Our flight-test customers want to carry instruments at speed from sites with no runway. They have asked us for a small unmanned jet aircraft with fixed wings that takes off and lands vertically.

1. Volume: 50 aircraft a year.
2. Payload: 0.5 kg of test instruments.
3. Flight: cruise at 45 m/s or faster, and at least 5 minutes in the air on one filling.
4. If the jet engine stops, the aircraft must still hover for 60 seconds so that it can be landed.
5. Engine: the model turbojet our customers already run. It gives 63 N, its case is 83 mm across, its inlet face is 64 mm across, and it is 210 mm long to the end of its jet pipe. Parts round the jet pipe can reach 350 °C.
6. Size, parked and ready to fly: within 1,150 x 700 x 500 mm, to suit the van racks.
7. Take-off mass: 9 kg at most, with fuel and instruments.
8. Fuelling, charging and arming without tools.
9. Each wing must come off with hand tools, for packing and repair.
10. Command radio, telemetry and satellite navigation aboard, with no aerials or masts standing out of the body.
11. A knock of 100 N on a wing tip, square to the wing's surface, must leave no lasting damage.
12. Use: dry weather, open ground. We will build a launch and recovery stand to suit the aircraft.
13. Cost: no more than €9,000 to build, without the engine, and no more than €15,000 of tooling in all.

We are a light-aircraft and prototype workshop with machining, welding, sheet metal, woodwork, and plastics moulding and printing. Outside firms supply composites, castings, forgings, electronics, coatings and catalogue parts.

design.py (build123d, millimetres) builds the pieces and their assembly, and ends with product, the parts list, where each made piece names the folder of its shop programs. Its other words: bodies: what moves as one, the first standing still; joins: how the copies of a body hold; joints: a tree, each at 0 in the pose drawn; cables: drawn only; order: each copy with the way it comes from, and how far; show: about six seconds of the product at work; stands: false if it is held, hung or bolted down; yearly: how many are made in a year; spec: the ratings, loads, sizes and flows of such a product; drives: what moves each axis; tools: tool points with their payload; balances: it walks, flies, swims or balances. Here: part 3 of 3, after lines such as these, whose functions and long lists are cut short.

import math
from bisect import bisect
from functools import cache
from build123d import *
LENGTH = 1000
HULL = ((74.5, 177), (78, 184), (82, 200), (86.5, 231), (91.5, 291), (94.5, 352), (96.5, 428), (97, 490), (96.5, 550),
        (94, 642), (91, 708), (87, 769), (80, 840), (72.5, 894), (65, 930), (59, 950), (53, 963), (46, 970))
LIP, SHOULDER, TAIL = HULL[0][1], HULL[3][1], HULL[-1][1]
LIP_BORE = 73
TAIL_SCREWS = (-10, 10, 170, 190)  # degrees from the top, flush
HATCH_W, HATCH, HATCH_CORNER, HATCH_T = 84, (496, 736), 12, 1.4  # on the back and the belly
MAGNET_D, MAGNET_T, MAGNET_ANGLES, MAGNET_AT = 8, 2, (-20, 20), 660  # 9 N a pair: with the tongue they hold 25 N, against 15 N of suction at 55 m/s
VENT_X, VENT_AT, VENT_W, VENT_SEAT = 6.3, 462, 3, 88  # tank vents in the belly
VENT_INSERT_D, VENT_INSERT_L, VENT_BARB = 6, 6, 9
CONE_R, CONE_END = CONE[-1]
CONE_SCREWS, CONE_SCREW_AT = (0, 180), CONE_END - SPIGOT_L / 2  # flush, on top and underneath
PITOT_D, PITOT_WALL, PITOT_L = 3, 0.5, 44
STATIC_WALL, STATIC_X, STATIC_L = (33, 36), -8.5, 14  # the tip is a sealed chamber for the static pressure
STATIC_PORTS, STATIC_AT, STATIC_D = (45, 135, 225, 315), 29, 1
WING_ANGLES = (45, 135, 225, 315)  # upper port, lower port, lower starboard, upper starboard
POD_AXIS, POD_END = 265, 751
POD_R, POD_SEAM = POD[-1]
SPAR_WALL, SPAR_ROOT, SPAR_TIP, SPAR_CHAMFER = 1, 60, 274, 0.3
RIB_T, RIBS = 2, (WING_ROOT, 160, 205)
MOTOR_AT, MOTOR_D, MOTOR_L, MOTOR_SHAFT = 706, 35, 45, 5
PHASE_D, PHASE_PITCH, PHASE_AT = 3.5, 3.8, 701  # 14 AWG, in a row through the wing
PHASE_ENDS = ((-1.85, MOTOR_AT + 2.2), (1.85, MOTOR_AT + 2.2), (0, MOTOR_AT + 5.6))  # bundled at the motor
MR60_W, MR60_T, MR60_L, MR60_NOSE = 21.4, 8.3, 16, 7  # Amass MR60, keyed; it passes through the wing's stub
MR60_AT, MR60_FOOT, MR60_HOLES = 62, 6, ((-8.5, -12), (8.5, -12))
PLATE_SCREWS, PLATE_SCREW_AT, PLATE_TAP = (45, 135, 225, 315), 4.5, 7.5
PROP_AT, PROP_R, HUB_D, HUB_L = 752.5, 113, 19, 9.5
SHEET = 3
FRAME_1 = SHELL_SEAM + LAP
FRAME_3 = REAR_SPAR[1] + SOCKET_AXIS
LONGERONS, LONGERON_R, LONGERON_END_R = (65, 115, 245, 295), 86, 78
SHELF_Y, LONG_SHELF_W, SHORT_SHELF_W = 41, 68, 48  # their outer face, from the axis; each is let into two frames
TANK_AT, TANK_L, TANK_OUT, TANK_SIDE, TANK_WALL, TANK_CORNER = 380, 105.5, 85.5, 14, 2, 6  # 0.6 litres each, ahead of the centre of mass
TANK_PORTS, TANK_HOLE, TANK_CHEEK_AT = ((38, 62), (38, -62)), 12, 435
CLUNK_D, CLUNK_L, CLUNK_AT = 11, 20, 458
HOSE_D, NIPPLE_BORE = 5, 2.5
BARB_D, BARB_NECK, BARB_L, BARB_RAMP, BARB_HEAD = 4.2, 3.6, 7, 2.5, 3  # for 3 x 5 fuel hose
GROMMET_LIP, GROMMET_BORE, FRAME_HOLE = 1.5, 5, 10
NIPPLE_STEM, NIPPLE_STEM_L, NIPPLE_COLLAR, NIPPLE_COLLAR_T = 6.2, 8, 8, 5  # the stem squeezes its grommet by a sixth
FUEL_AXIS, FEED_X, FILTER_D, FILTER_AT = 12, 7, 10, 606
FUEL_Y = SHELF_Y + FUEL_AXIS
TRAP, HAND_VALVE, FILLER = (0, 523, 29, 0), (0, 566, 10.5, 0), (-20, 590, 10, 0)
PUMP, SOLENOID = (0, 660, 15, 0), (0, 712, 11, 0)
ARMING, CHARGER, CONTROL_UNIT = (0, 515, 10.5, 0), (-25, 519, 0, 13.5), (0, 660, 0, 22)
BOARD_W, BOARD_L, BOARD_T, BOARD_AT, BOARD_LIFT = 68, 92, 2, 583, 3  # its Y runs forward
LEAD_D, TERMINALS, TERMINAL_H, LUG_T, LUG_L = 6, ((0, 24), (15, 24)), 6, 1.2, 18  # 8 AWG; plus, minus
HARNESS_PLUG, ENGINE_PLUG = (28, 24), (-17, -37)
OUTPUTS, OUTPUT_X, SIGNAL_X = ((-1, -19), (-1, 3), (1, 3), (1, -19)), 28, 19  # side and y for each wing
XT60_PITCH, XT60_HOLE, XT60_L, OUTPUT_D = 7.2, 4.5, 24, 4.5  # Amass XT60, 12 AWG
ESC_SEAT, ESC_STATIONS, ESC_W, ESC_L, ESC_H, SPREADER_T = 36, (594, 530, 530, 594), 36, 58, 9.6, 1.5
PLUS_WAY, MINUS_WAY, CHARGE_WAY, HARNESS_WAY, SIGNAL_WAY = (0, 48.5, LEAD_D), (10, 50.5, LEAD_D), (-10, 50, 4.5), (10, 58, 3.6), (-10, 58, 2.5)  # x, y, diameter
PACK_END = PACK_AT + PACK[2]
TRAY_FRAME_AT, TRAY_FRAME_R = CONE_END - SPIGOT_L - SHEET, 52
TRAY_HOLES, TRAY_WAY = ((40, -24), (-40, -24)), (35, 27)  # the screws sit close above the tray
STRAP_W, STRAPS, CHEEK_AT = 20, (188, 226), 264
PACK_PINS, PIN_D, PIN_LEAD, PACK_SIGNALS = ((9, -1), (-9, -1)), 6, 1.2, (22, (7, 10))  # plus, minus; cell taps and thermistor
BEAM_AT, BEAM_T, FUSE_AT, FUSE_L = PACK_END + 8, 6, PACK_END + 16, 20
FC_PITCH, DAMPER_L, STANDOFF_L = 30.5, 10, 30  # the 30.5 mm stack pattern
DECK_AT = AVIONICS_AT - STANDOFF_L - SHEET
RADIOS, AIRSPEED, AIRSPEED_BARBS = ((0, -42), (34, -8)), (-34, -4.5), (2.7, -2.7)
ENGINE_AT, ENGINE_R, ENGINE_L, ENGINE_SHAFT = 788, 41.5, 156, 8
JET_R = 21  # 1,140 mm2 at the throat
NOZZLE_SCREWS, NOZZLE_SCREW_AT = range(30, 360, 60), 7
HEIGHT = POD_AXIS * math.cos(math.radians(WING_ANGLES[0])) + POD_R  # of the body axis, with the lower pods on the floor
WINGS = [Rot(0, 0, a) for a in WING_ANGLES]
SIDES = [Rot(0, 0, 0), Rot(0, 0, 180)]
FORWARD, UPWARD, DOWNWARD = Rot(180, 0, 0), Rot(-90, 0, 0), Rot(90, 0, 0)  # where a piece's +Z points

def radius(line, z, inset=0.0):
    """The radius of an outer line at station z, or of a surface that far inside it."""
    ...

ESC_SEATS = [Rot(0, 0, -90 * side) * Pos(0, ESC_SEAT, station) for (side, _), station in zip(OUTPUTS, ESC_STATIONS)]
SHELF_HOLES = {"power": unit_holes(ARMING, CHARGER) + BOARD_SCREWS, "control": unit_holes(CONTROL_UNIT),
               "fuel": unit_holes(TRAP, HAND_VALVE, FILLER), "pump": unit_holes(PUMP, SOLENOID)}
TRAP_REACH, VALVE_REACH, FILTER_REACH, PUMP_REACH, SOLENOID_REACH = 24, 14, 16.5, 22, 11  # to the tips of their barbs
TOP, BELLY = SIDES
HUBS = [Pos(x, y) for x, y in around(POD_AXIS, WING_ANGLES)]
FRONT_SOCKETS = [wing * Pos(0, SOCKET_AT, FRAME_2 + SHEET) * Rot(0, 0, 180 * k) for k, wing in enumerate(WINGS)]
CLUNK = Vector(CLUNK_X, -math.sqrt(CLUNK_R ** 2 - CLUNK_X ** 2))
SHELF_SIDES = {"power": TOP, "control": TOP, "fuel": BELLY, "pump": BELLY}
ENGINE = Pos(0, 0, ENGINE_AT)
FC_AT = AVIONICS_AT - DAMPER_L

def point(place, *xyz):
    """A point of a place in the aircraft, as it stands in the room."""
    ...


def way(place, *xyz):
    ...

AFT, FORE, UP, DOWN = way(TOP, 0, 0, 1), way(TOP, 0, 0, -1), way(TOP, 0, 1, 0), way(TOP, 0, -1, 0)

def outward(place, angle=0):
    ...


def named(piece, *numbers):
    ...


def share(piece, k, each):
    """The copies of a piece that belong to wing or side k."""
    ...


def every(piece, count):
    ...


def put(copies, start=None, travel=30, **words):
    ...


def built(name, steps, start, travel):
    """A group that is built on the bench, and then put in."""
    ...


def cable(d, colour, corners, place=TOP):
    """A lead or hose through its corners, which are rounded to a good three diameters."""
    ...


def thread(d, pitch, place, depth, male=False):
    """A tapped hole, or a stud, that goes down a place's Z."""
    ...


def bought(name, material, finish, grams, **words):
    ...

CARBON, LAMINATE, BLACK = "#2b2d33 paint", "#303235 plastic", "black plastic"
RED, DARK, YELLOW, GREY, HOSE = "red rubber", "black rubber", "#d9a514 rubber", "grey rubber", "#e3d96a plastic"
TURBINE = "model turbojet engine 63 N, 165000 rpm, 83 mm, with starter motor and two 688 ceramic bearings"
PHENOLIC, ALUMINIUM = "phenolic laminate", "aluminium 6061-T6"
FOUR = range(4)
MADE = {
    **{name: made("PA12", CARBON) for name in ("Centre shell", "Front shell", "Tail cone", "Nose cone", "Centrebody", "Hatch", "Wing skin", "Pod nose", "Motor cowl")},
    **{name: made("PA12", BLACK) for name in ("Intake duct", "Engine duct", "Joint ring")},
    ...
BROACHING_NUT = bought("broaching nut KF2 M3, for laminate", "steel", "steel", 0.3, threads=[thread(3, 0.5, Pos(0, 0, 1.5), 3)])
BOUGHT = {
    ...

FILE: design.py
    "Turbine bearing outer": bought(TURBINE, "steel", "steel", 2.5),
    "Turbine bearing inner": bought(TURBINE, "steel", "steel", 1.5),
    "Motor controller": bought("brushless speed controller 8S 60 A with brake", "FR4", "#1d3f7a plastic", 32),
    "Motor plug": bought("MR60 three-pole plug, keyed, 60 A", "PA6", "#e0b020 plastic", 4),
    "Motor socket": bought("MR60 three-pole socket on a foot, keyed, 60 A", "PA6", "#e0b020 plastic", 5,
                           threads=[thread(3, 0.5, Pos(x, y, FRAME_3 + SHEET - PHASE_AT) * FORWARD, MR60_FOOT) for x, y in MR60_HOLES]),
    "Power plug": bought("XT60 board socket with its plug, 60 A", "PA6", "#e0b020 plastic", 7),
    "Lead terminal": bought("board screw terminal M5, 150 A", "brass", "tin", 4, threads=[thread(5, 0.8, Pos(0, 0, TERMINAL_H), TERMINAL_H - 0.5)]),
    "Lead lug": bought("crimp lug M5 for 8 AWG", "copper", "tin", 3),
    "Board standoff": bought("round spacer 6 x 3 for M3", "PA6", "white plastic", 0.1),
    "Flight battery": bought("lithium polymer battery 8S 29.6 V 6 Ah 45C in a hard case, with 250 A fuse, charge protection, thermistor and sunk blind-mate sockets",
                             "lithium polymer", "#27408b plastic", 1180),
    "Main fuse": bought("stud-mounted fuse 200 A 58 V, covered", "PA6", BLACK, 22, threads=[thread(6, 1, FORWARD, 12)]),
    "Shell nut": BROACHING_NUT,
    "Shelf nut": BROACHING_NUT,
    "Battery strap": bought("hook-and-loop strap 20 mm", "fabric", "red plastic", 4, flexible=True),
    "Battery socket": bought("floating blind-mate battery connector, two poles of 150 A and ten signal pins", "PA6", "#e0b020 plastic", 24,
                             threads=[thread(6, 1, Pos(*PACK_PINS[0], FUSE_AT - PACK_END + 10), 10, male=True)]),
    "Battery socket bush": bought("shoulder bush 4 x 3.1 for M3", "steel", "steel", 0.4),
    "Arming socket": bought("anti-spark arming socket 150 A", "PA6", BLACK, 16),
    "Arming plug": bought("arming plug 150 A with finger loop", "PA6", "red plastic", 11),
    "Charge socket": bought("keyed socket for charging and balancing, twelve poles, 6 A", "PA6", "white plastic", 5),
    "Engine control unit": bought("turbine control unit 10 to 35 V 70 W", "ABS", "#8a1f1f plastic", 35),
    "Flight controller": bought("flight controller 5 V 2 W, 30.5 mm, with two inertial units", "FR4", "#202428 plastic", 12),
    "Damper": bought("rubber vibration damper M3, 6 x 10, tapped both ends", "rubber", "#3a6fd0 plastic", 0.9,
                     threads=[thread(3, 0.5, FORWARD, 5), thread(3, 0.5, Pos(0, 0, DAMPER_L), 5)]),
    "Deck standoff": bought("hexagon spacer M3 x 30, tapped both ends", ALUMINIUM, "aluminium", 1.8,
                            threads=[thread(3, 0.5, FORWARD, 8), thread(3, 0.5, Pos(0, 0, STANDOFF_L), 8)]),
    "Satellite receiver": bought("GNSS receiver with compass, 5 V 0.3 W", "ABS", "#e8e8e8 plastic", 22),
    "Telemetry radio": bought("telemetry radio 868 MHz, 5 V 1 W", "FR4", "#1d3f7a plastic", 7),
    "Command receiver": bought("command receiver 2.4 GHz, 5 V 0.3 W", "FR4", BLACK, 4),
    "Airspeed sensor": bought("air data sensor, differential and static pressure, 5 V 0.05 W", "FR4", "#3f7d3a plastic", 4),
    "Bubble trap": bought("bubble trap 45 ml with membrane pickup and four barbs", "PA6", "#e8e4d4 plastic", 32),
    "Hand valve": bought("fuel shut-off ball valve, 3 mm barbs, shuts clockwise", "aluminium", "#2a5db0 paint", 14),
    "Filler valve": bought("self-closing fuel filler valve, 3 mm barb", "aluminium", "aluminium", 12),
    "Fuel filter": bought("in-line fuel filter 50 micron", "aluminium", "#b02a2a paint", 6),
    "Filter clip": bought("self-adhesive tube clip 10 mm", "PA6", "white plastic", 1),
    "Fuel pump": bought("brushless gear fuel pump 7.4 V 6 W, 250 ml/min", "aluminium", "aluminium", 45),
    "Fuel solenoid": bought("fuel solenoid valve 7.4 V 1.5 W, normally closed", "brass", "brass", 14),
    "Clunk": bought("felt-covered fuel clunk, 3 mm barb", "brass", "brass", 10),
    "Vent elbow": bought("barbed elbow M5 for 3 mm hose, with sealing ring", "aluminium", "aluminium", 2, threads=[thread(5, 0.8, Pos(), 4.5, male=True)]),
    "Grommet": bought("NBR tank grommet 12 x 5", "rubber NBR", DARK, 0.7),
    "Frame grommet": bought("NBR grommet 10 x 5", "rubber NBR", DARK, 0.5),
    "Cable grommet": bought("NBR oval multiple grommet 34 x 24, five holes", "rubber NBR", DARK, 4.5),
    "Hose grommet": bought("NBR oval multiple grommet 34 x 24, two holes", "rubber NBR", DARK, 5),
}


def propeller(k):
    return f"Propeller {'CW' if k % 2 else 'CCW'}-{k // 2 + 1}"


def motor(k):
    return [*share("Motor stator", k, 1), *share("Motor winding", k, 1), *share("Motor rotor", k, 1), *share("Motor bearing outer", k, 2), *share("Motor bearing inner", k, 2)]


def shelf_nuts(shelf_name):
    owners = [name for name, places in SHELF_HOLES.items() for _ in places]
    return [f"Shelf nut-{k + 1}" for k, name in enumerate(owners) if name == shelf_name]


def joined(how, first, *others):
    return [[first, other, how] for other in others]


def wing_joins(k):
    n = k + 1
    return [
        *[join for rib in share("Rib", k, 3) for join in joined("glue", rib, f"Front spar-{n}", f"Rear spar-{n}", f"Wing skin-{n}")],
        *joined("glue", f"Pod nose-{n}", f"Front spar-{n}", f"Rear spar-{n}", f"Wing skin-{n}"),
        [f"Front socket-{n}", f"Front spar-{n}", "clamp"], [f"Rear socket-{n}", f"Rear spar-{n}", "clamp"],
        [f"Motor cowl-{n}", f"Pod nose-{n}", "snap"], [f"Power plug-{n}", "Power board-1", "solder"],
        [f"Motor plug-{n}", f"Motor socket-{n}", "press"],  # plugged into sprung sockets
    ]


FRAMES = ["Tank frame-1", "Front spar frame-1", "Rear spar frame-1", "Engine frame-1"]
JOINS = [
    *[join for frame in FRAMES for join in joined("glue", frame, *every("Longeron", 4))],
    *joined("glue", "Engine duct-1", *FRAMES[:3], "Adapter ring-1"),
    *joined("glue", "Adapter ring-1", "Engine frame-1", "Inlet seal-1"),
    *joined("glue", "Intake duct-1", "Front shell-1", "Centrebody-1"),
    *joined("glue", "Centre shell-1", "Joint ring-1", *every("Shell magnet", 4)),
    *[join for rail_copy in every("Engine rail", 2) for join in joined("glue", rail_copy, *FRAMES[2:])],
    *[join for name in ("Power shelf-1", "Fuel shelf-1") for join in joined("glue", name, *FRAMES[:2])],
    *[join for name in ("Control shelf-1", "Pump shelf-1") for join in joined("glue", name, *FRAMES[1:3])],
    *joined("glue", "Tank frame-1", "Duct seal-1", *every("Tank pad", 2)),
    *joined("snap", "Tank frame-1", "Cable grommet-1", "Hose grommet-1"),
    *joined("snap", "Engine frame-1", *every("Frame grommet", 2)),
    ["Filter clip-1", "Fuel shelf-1", "glue"], ["Fuel filter-1", "Filter clip-1", "snap"],
    *joined("solder", "Power board-1", *every("Lead terminal", 2)),
    *joined("glue", "Tray-1", "Avionics plate-1", "Tray frame-1", *every("Battery stop", 4)),
    *joined("glue", "Tray frame-1", "Telemetry radio-1", "Command receiver-1", "Airspeed sensor-1"),
    ["Satellite receiver-1", "Aerial deck-1", "glue"],
    *joined("glue", "Nose cone-1", "Pitot tube-1", "Static tube-1"),
    ["Heat shield-1", "Tail cone-1", "glue"],
    *[[f"Hatch magnet-{n}", f"Hatch-{(n + 1) // 2}", "glue"] for n in range(1, 5)],
    *[[f"Hatch magnet-{n}", f"Shell magnet-{n}", "magnet"] for n in range(1, 5)],
    *joined("press", "Centrebody-1", *every("Cone insert", 2), *every("Tray insert", 2), *every("Battery socket insert", 2)),
    *joined("press", "Front shell-1", *every("Nose insert", 4), *every("Vent insert", 2)),
    *joined("press", "Joint ring-1", *every("Tail insert", 4)),
    *joined("press", "Engine frame-1", *every("Shell nut", 4)),
    *[join for name in SHELF_HOLES for join in joined("press", f"{name.title()} shelf-1", *shelf_nuts(name))],
    ["Arming plug-1", "Arming socket-1", "press"],  # plugged into sprung sockets
    *[[f"Grommet-{n}", f"Tank-{(n + 1) // 2}", "snap"] for n in range(1, 5)],
    *[[f"Tank nipple-{n}", f"Grommet-{n}", "press"] for n in range(1, 5)],
    *[[f"Clunk-{n}", f"Tank-{n}", "rests"] for n in (1, 2)],
    *[join for band_copy in every("Battery strap", 2) for join in joined("tie", band_copy, "Tray-1", "Flight battery-1")],
    *[join for k in FOUR for join in wing_joins(k)],
]


def shelf_steps(name, start, travel):
    return built(f"{name} shelf", [put(f"{name.title()} shelf-1"), put(shelf_nuts(name), outward(SHELF_SIDES[name], 180))], start, travel)


def tank_steps(k):
    """The clunk goes in through the lower port, on its hose."""
    inward = Vector(TANK_PORTS[1]) - CLUNK
    return built(f"tank {k + 1}", [
        put(f"Tank-{k + 1}"), put(f"Clunk-{k + 1}", path=[way(TOP, (-1) ** k * inward.X, inward.Y, 0), way(TOP, 0, 0, -TANK_L - 10)]),
        put(share("Grommet", k, 2), FORE), put(share("Tank nipple", k, 2), FORE)], AFT, 130)


def wing_steps(k):
    """A wing is bonded in place, with its spars clamped in their sockets, which set their pitch. The ribs are threaded on its wires before the skin goes on."""
    out, n = outward(WINGS[k]), k + 1
    return [put([f"Front spar-{n}", f"Rear spar-{n}"], out, 70), put(share("Spar screw", k, 2), way(FRONT_SOCKETS[k], 1, 0, 0), 70),
            put(f"Motor plug-{n}", out, 70), *[put(rib, out, SPAR_TIP + 5 - span) for rib, span in zip(share("Rib", k, 3), RIBS)],
            put(f"Wing skin-{n}", out, 170), put(f"Pod nose-{n}", out, 50)]


def magnet_steps(piece, k, turn):
    return [put(copy, outward(SIDES[k], a + turn), 10) for copy, a in zip(share(piece, k, 2), MAGNET_ANGLES)]

def hatch_steps(k):
    """Its tongue goes under the front ledge, and then it is laid down."""
    side = SIDES[k]
    return [{"group": f"hatch {k + 1}", "steps": [put(f"Hatch-{k + 1}"), *magnet_steps("Hatch magnet", k, 180)]},
            put(f"@hatch {k + 1}", turn={"at": point(side, 0, radius(HULL, HATCH[0]), HATCH[0]), "axis": way(side, -1, 0, 0), "angle": 3},
                path=[way(side, 0, 0, 5), way(side, 0, 30, 0)])]


ORDER = [
    put("Engine duct-1"),
    *[put(share(piece, k, each), outward(ESC_SEATS[k])) for k in FOUR for piece, each in (("Heat spreader", 1), ("Motor controller", 1), ("Controller screw", 4))],
    *built("front spar frame", [put("Front spar frame-1"), put(every("Front socket", 4), AFT), put(share("Socket screw", 0, 8), FORE)], AFT, 160),
    *shelf_steps("control", AFT, 160),
    *shelf_steps("pump", AFT, 160),
    *built("rear spar frame", [
        put("Rear spar frame-1"), put(every("Rear socket", 4), FORE), put(share("Socket screw", 1, 8), AFT),
        put(every("Motor socket", 4), AFT), put(every("Motor socket screw", 8), FORE)], AFT, 120),
    put(every("Engine rail", 2), AFT, 100),
    *built("engine frame", [put("Engine frame-1"), put([*every("Shell nut", 4), *every("Frame grommet", 2)], FORE)], AFT, 100),
    put("Adapter ring-1", AFT, 100),
    put("Inlet seal-1", AFT, 100),
    *shelf_steps("power", FORE, 160),
    *shelf_steps("fuel", FORE, 160),
    *built("tank frame", [put("Tank frame-1"), put(["Cable grommet-1", "Hose grommet-1", "Duct seal-1", *every("Tank pad", 2)], FORE)], FORE, 30),
    *[put(f"Longeron-{k + 1}", outward(TOP, a)) for k, a in enumerate(LONGERONS)],
    *built("nose", [
        put("Front shell-1"), put(every("Nose insert", 4), AFT), put(every("Vent insert", 2), UP), put("Vent elbow-1", UP), put("Vent elbow-2", UP),
        put("Intake duct-1", AFT, 320),
        *built("centrebody", [
            put("Centrebody-1"), put([*every("Tray insert", 2), *every("Battery socket insert", 2)], FORE, 140),
            *[put(f"Cone insert-{k + 1}", outward(TOP, a)) for k, a in enumerate(CONE_SCREWS)],
            *built("battery socket", [put("Battery socket-1"), put("Main fuse-1", AFT), put(every("Battery socket bush", 2), FORE)], FORE, 170),
            put(every("Battery socket screw", 2), FORE, 140)], FORE, 300),
        *tank_steps(0), *tank_steps(1)], FORE, 30),
    put(every("Nose screw", 4), AFT),
    *built("centre shell", [
        put("Centre shell-1"), *magnet_steps("Shell magnet", 0, 0), *magnet_steps("Shell magnet", 1, 0),
        *built("joint ring", [put("Joint ring-1"), *[put(f"Tail insert-{k + 1}", outward(TOP, a)) for k, a in enumerate(TAIL_SCREWS)]], FORE, 330)], AFT, 420),
    put(every("Shell screw", 4), AFT),
    # Board, units and motor plugs go in, and come out, through the hatches
    put(["Arming socket-1", "Charge socket-1", "Engine control unit-1", *every("Board standoff", 4)], UP, 70),
    put(named("Shelf screw", *range(1, 7)), UP, 70),
    *built("power board", [put("Power board-1"), put([*every("Power plug", 4), *every("Lead terminal", 2)], UP)], UP, 70),
    put([*every("Board screw", 4), *every("Lead lug", 2)], UP, 70),
    put(every("Terminal screw", 2), UP, 70),
    put("Bubble trap-1", path=[way(TOP, 0, 0, 3), way(TOP, 0, -70, 0)]),
    put(["Hand valve-1", "Filler valve-1", "Filter clip-1", "Fuel pump-1", "Fuel solenoid-1"], DOWN, 70),
    put([*named("Shelf screw", *range(7, 17)), "Fuel filter-1"], DOWN, 70),
    *[step for k in FOUR for step in wing_steps(k)],
    *[step for k in FOUR for step in (
        *built(f"drive {k + 1}", [put(motor(k)), put(f"Motor plate-{k + 1}", FORE), put(share("Motor screw", k, 4), FORE)], AFT, 70),
        *[put(f"Pod screw-{4 * k + i + 1}", outward(WINGS[k], a), 15) for i, a in enumerate(PLATE_SCREWS)],
        put(f"Motor cowl-{k + 1}", AFT, 80))],
    *built("engine", [
        put(["Turbine case-1", "Turbine combustor-1", "Turbine rotor-1", *every("Turbine bearing outer", 2), *every("Turbine bearing inner", 2)]),
        put("Nozzle-1", AFT, 70), *[put(f"Nozzle screw-{k + 1}", outward(TOP, a)) for k, a in enumerate(NOZZLE_SCREWS)],
        put("Engine strap-1", UP, 60), put("Engine strap-2", DOWN, 60)], AFT, 150),
    put(every("Strap bolt", 4), UP),
    put(every("Strap washer", 4), DOWN),
    put(every("Strap nut", 4), DOWN),
    *built("tail", [put("Tail cone-1"), put("Heat shield-1", FORE, 190)], AFT, 230),
    *[put(f"Tail screw-{k + 1}", outward(TOP, a)) for k, a in enumerate(TAIL_SCREWS)],
    *built("tray", [
        put("Avionics plate-1"), put(every("Damper", 4), FORE), put(share("Damper screw", 0, 4), AFT),
        put("Flight controller-1", FORE), put(share("Damper screw", 1, 4), FORE),
        put(every("Deck standoff", 2), FORE), put(share("Deck screw", 0, 2), AFT),
        put("Aerial deck-1", FORE), put(share("Deck screw", 1, 2), FORE), put("Satellite receiver-1", FORE),
        *built("tray frame", [put("Tray-1"), put("Tray frame-1", FORE, 50), put(["Telemetry radio-1", "Command receiver-1", "Airspeed sensor-1"], FORE)], AFT, 30),
        put(every("Battery stop", 4), UP), put("Flight battery-1", UP, 90),
        put(every("Battery strap", 2), in_place="tied")], FORE, 140),
    put(every("Tray screw", 2), FORE, 60),
    *built("cone", [put("Nose cone-1"), put("Pitot tube-1", FORE, 50), put("Static tube-1", AFT, 150)], FORE, 110),
    *[put(f"Cone screw-{k + 1}", outward(TOP, a)) for k, a in enumerate(CONE_SCREWS)],
    put("Arming plug-1", UP, 50),
    *hatch_steps(0),
    *hatch_steps(1),
    put([propeller(k) for k in FOUR], AFT),
    put(every("Propeller screw", 8), AFT),
]

# Supply rails
# 29.6 V, 19 A in hover on the jet, 25 A in cruise, 70 A on the rotors alone and 147 A peak: flight battery, battery socket with the 200 A fuse
#   on its plus stud, two 8 AWG leads, power board. The plus lead passes the arming plug, which cuts rotors, pump and solenoid. Each controller
#   takes 36 A peak by an XT60 and two 12 AWG leads, its throttle by a two-core lead from the board, and feeds, brakes and times its motor by
#   three 14 AWG phase wires through an MR60. A twelve-core lead takes charge current, cell taps and thermistor to the socket under the top hatch.
#   The 6 Ah last the 6 to 7.5 minutes of fuel, and then 75 s on the rotors alone.
# 29.6 V, 2.5 A, fused at 5 A on the board: the engine control unit, which takes throttle and stop from the flight controller, drives pump
#   and solenoid at 7.4 V, and reaches starter, igniter, speed pickup and thermocouple by one cable.
# 5 V, 1 A of 3, fused at 2 A on the board: its step-down converter, by the eight-core harness (with four throttles, pack volts and pack
#   amps) to the flight controller, which feeds and reads the satellite receiver, both radios and the air data sensor.
# Fuel: clunks, both tanks, bubble trap, hand valve, filter, pump, solenoid, engine. Each hose is wired onto its barb; the wire is left off
FC_PLUGS, SENSOR_FACE = FC_AT - 4, TRAY_FRAME_AT - 7
BOARD_Y = SHELF_Y + BOARD_LIFT + BOARD_T
LUG_Y, LUG_END = BOARD_Y + TERMINAL_H + 3, BOARD_AT - TERMINALS[0][1] - LUG_L
ECU_FRONT, ECU_BACK = CONTROL_UNIT[1] - 18, CONTROL_UNIT[1] + 18
ESC_TOP = ESC_SEAT + SPREADER_T + ESC_H
BARB_TIP = TANK_AT - GROMMET_LIP - NIPPLE_COLLAR_T - BARB_L
NIPPLE_END = TANK_AT - GROMMET_LIP + NIPPLE_STEM_L + BARB_L
PORT_X, PORT_Y = TANK_PORTS[0]
HOSE_TURN = ((19, 12, 74), (25, 13, 92), (12.5, 30.5, 98), (-12.5, 30.5, 98), (-31, 14, 99))
FUEL_LINE = ((TRAP[1], TRAP_REACH), (HAND_VALVE[1], VALVE_REACH), (FILTER_AT, FILTER_REACH), (PUMP[1], PUMP_REACH), (SOLENOID[1], SOLENOID_REACH))


def riser(low, station, high, level):
    """Up the pylon, and aft between the tanks."""
    return [(0, low, station), (0, high, station), (0, high, level)]


def entry(hole, end=FRAME_1 + 10):
    """Through the cable grommet."""
    return [(*hole[:2], FRAME_1 - 12), (*hole[:2], end)]


def round_duct(side, z):
    return [(side * x, y, z) for x, y in ((33, 52), (44, 22), (44, -22), (33, -FUEL_Y))]


def controller_leads(k):
    """From the board down the side of the duct, and from the controller aft to the motor's socket."""
    (side, y), station, upper = OUTPUTS[k], ESC_STATIONS[k], math.copysign(1, math.cos(math.radians(WING_ANGLES[k])))
    start, end = BOARD_AT - y, station + 14
    supply = [cable(OUTPUT_D, colour, [(side * x, BOARD_Y + 20, start + pole * XT60_PITCH / 2) for x in (OUTPUT_X + 4, 48)] + [(side * 44.5, 12, end + pole * 5.5)])
              for pole, colour in ((1, RED), (-1, DARK))]
    throttle = cable(1.6, YELLOW, [(side * SIGNAL_X, BOARD_Y + 4, start), (side * SIGNAL_X, BOARD_Y + 27, start), (side * 53, BOARD_Y + 24, start), (side * 52, 35, (start + end) / 2), (side * 44.5, 12, end)])
    phases = []
    for n, colour in zip((-1, 0, 1), (RED, YELLOW, DARK)):
        out, turn = ((WINGS[k] * Pos(side * upper * t, MR60_AT - 10, PHASE_AT + n * PHASE_PITCH)).position for t in (MR60_T / 2, 25 + n * PHASE_PITCH))
        across = upper * (2 - 6 * n)
        phases.append(cable(PHASE_D, colour, [tuple(out), tuple(turn), (turn.X, turn.Y, station + 60 + 6 * n), (side * 59, across, station + 31), (side * ESC_TOP, across, station + 21)]))
    return [*supply, throttle, *phases]


CABLES = [
    cable(LEAD_D, RED, [(*PACK_PINS[0], FUSE_AT + FUSE_L), (*PACK_PINS[0], 335), (0, 4, 360), *riser(4, 386, 67, 430), *entry(PLUS_WAY, ARMING[1] - 13)]),
    cable(LEAD_D, RED, [(TERMINALS[0][0], LUG_Y, ARMING[1] + 13), (TERMINALS[0][0], LUG_Y, LUG_END)]),
    cable(LEAD_D, DARK, [(*PACK_PINS[1], FUSE_AT), (*PACK_PINS[1], 335), (0, -6, 362), *riser(-6, 393, 60, 418), (10, 56, 442), *entry(MINUS_WAY, 515),
                         (TERMINALS[1][0], LUG_Y, LUG_END - 6), (TERMINALS[1][0], LUG_Y, LUG_END)]),
    cable(CHARGE_WAY[2], GREY, [(0, 8.5, FUSE_AT), (0, 11, 325), (0, 14, 345), *riser(14, 379, 73, 410), (-9, 68, 440), *entry(CHARGE_WAY, 510), (CHARGER[0] + 7, CHARGE_WAY[1], CHARGER[1] - 1)]),
    cable(HARNESS_WAY[2], GREY, [(19, 4, FC_PLUGS), (33, 4, FC_PLUGS), (33, 6, 130), (*TRAY_WAY, 156), (*TRAY_WAY, 320), (14, 24, 356), *riser(24, 373, 78, 420), (9, 72, 450),
                                 *entry(HARNESS_WAY), (HARNESS_PLUG[0], 68, 535), *[(HARNESS_PLUG[0], y, BOARD_AT - HARNESS_PLUG[1]) for y in (68, BOARD_Y + 6)]]),
    cable(SIGNAL_WAY[2], YELLOW, [(-19, 4.5, FC_PLUGS), (-29, 4.5, FC_PLUGS), (-30, 7, 130), (-TRAY_WAY[0], TRAY_WAY[1], 156), (-TRAY_WAY[0], TRAY_WAY[1], 320), (-12, 28, 356),
                                  *riser(28, 367, 82, 425), (-9, 74, 452), *entry(SIGNAL_WAY), (-10, 61, 530), (-6, 61, 615), (-6, 54, 634), (-6, 54, ECU_FRONT)]),
    cable(3.6, RED, [*[(ENGINE_PLUG[0], y, BOARD_AT - ENGINE_PLUG[1]) for y in (BOARD_Y + 11, 73)], (-12, 73, ECU_FRONT + 10), (-12, SHELF_Y + 20, ECU_FRONT + 10)]),
    cable(HOSE_D, DARK, [(0, FUEL_Y, ECU_BACK), (0, FUEL_Y, 784), (0, 46.5, 800), (0, 46.5, ENGINE_AT + 18)]),
    cable(2.5, DARK, [(18, 52, PUMP[1]), *round_duct(1, PUMP[1]), (11, -FUEL_Y, PUMP[1])]),
    cable(2.5, DARK, [(-12, 52, ECU_BACK), (-12, 52, SOLENOID[1] + 4), *round_duct(-1, SOLENOID[1] + 4), (-7, -FUEL_Y, SOLENOID[1] + 4)]),
    cable(1.5, GREY, [(17.4, -4.6, DECK_AT - 3), (26, -4.6, DECK_AT - 3), (26, -4.6, FC_PLUGS), (19, -4.6, FC_PLUGS)]),
    cable(1.5, GREY, [(19, 0, FC_PLUGS), (34, 0, FC_PLUGS), (34, -3, SENSOR_FACE + 1)]),
    cable(1.5, GREY, [(19, -2.2, FC_PLUGS), (31, -2.2, FC_PLUGS), (31, -8, 128), (30, -36, 146), (22, RADIOS[0][1], SENSOR_FACE + 3), (15, RADIOS[0][1], SENSOR_FACE + 3)]),
    cable(1.5, GREY, [(-19, 0, FC_PLUGS), (-29, 0, FC_PLUGS), (-29, 1, SENSOR_FACE)]),
    # Pitot and static hose, each with half a turn of slack to take the cone off
    *[cable(4, "white rubber", [(x, 0, end), (x, 0, end + 8), *[(u, side * v, z) for u, v, z in HOSE_TURN], *[(AIRSPEED[0], AIRSPEED[1] + y, z) for z in (116, SENSOR_FACE - 4)]])
      for x, end, side, y in zip((0, STATIC_X), (PITOT_L, STATIC_AT + 2 + STATIC_L), (1, -1), AIRSPEED_BARBS)],
    *[lead for k in FOUR for lead in controller_leads(k)],
    *[cable(PHASE_D, colour, [*((0, y, PHASE_AT + k * PHASE_PITCH) for y in (MR60_AT + MR60_L, fan)), *((x, y, z) for y in (fan + 22, POD_AXIS - MOTOR_D / 2))], wing)
      for wing in WINGS for k, colour, fan, (x, z) in zip((-1, 0, 1), (RED, YELLOW, DARK), (221, 216, 210), PHASE_ENDS)],
    *[cable(HOSE_D, HOSE, [(side * PORT_X, -PORT_Y, BARB_TIP), (side * 42, -63, 347), (side * 5, -71, 347), (side * FEED_X, -67, 385),
                           *[(side * FEED_X, -FUEL_Y, z) for z in (440, TRAP[1] - TRAP_REACH)]]) for side in (1, -1)],
    *[cable(HOSE_D, HOSE, [*[(side * PORT_X, -PORT_Y, z) for z in (NIPPLE_END, 410)], *[(side * CLUNK.X, CLUNK.Y, z) for z in (435, CLUNK_AT - BARB_L)]]) for side in (1, -1)],
    *[cable(HOSE_D, HOSE, [(side * PORT_X, PORT_Y, BARB_TIP), (side * PORT_X, PORT_Y, 346), (side * 78, 28, 336), (side * 78, -32, 332), (side * 40, -74, 330),
                           *[(side * VENT_X, VENT_BARB - VENT_SEAT, z) for z in (330, VENT_AT - 4 - BARB_L)]]) for side in (1, -1)],
    cable(HOSE_D, HOSE, [(FILLER[0], FUEL_Y, TRAP[1] + TRAP_REACH), (FILLER[0], FUEL_Y, FILLER[1] - VALVE_REACH)], BELLY),
    *[cable(HOSE_D, HOSE, [(0, FUEL_Y, first + out), (0, FUEL_Y, second - into)], BELLY) for (first, out), (second, into) in zip(FUEL_LINE, FUEL_LINE[1:])],
    cable(HOSE_D, HOSE, [(0, FUEL_Y, sum(FUEL_LINE[-1])), (0, FUEL_Y, 784), (0, 46.5, 804), (0, 46.5, ENGINE_AT + 24)], BELLY),
]

product = {
    "name": "Jet tail-sitter VTOL UAV",
    "yearly": 50,
    "pieces": {**{name: {"folder": name.lower().replace(" ", "_"), **words} for name, words in MADE.items()}, **BOUGHT},
    "bodies": {
        "frame": ["Centre shell-1"],
        **{f"rotor {k + 1}": [f"Motor rotor-{k + 1}", *share("Motor bearing inner", k, 2), propeller(k), *share("Propeller screw", k, 2)] for k in FOUR},
        "spool": ["Turbine rotor-1", *every("Turbine bearing inner", 2)],
    },
    "joins": JOINS,
    "joints": [
        *[{"name": f"rotor {k + 1}", "type": "hinge", "on": "frame", "moves": f"rotor {k + 1}", "at": point(HUBS[k], 0, 0, MOTOR_AT + MOTOR_L / 2), "axis": AFT} for k in FOUR],
        {"name": "turbine", "type": "hinge", "on": "frame", "moves": "spool", "at": point(ENGINE, 0, 0, ENGINE_L / 2), "axis": AFT},
    ],
    "drives": [
        # 700 rpm/V gives 0.013 N m an ampere. A rotor gives 19.5 N at 0.32 N m, the hover of 8 kg with fuel and payload, and 28.6 N at 36 A;
        # the jet's 63 N act along the same axis. At 50 m/s it gives from -7 N at 10,000 rpm to +10 N at 17,500, and stays under the pack's voltage
        *[{"joint": f"rotor {k + 1}", "by": [f"Motor stator-{k + 1}", f"Motor rotor-{k + 1}"], "rated": 0.36, "peak": 0.47, "speed": 17500 * 6} for k in FOUR],
        {"joint": "turbine", "by": ["Turbine case-1", "Turbine rotor-1"], "rated": 0.9, "peak": 1.0, "speed": 165000 * 6},
    ],
    "tools": [{"on": "Tray-1", "at": point(TOP, 0, 38, sum(STRAPS) / 2), "payload_kg": 0.5}],  # instruments, strapped on the pack; without them a dummy weight flies
    # The centre of mass lies at station 517 full and 528 empty, ahead of the neutral point at 545. The wings carry from 40 m/s, it cruises at 50
    # and is held to 55. The rotors alone steer: they give 5.5 N m at that limit, against 2.2 N m to trim
    "balances": True,
    "stands": False,
    "cables": CABLES,
    "order": ORDER,
    "show": [
        {"move": {f"rotor {k + 1}": (-1) ** k * 540 for k in FOUR}, "seconds": 1.5},
        {"move": {**{f"rotor {k + 1}": (-1) ** k * 2160 for k in FOUR}, "turbine": 1440}, "seconds": 2.5, "steady": True},
        {"move": {**{f"rotor {k + 1}": (-1) ** k * 2880 for k in FOUR}, "turbine": 4320}, "seconds": 2},
    ],
    "spec": {"size": [2 * (HEIGHT - POD_R + PROP_R), LENGTH, 2 * HEIGHT], "grams": 6500, "volts": 29.6, "watts": 4400,
             "flows": [{"of": "air", "in": point(WINGS[0], 0, (CONE_R + LIP_BORE) / 2, LIP + 5), "out": point(TOP, 0, JET_R - 6, LENGTH - 5)}],
             "hot": {"Nozzle-1": 350, "Turbine combustor-1": 700},
             "loads": [*({"on": f"Motor plate-{k + 1}", "newtons": 29, "way": FORE} for k in FOUR), {"on": "Turbine case-1", "newtons": 63, "way": FORE}]},
}
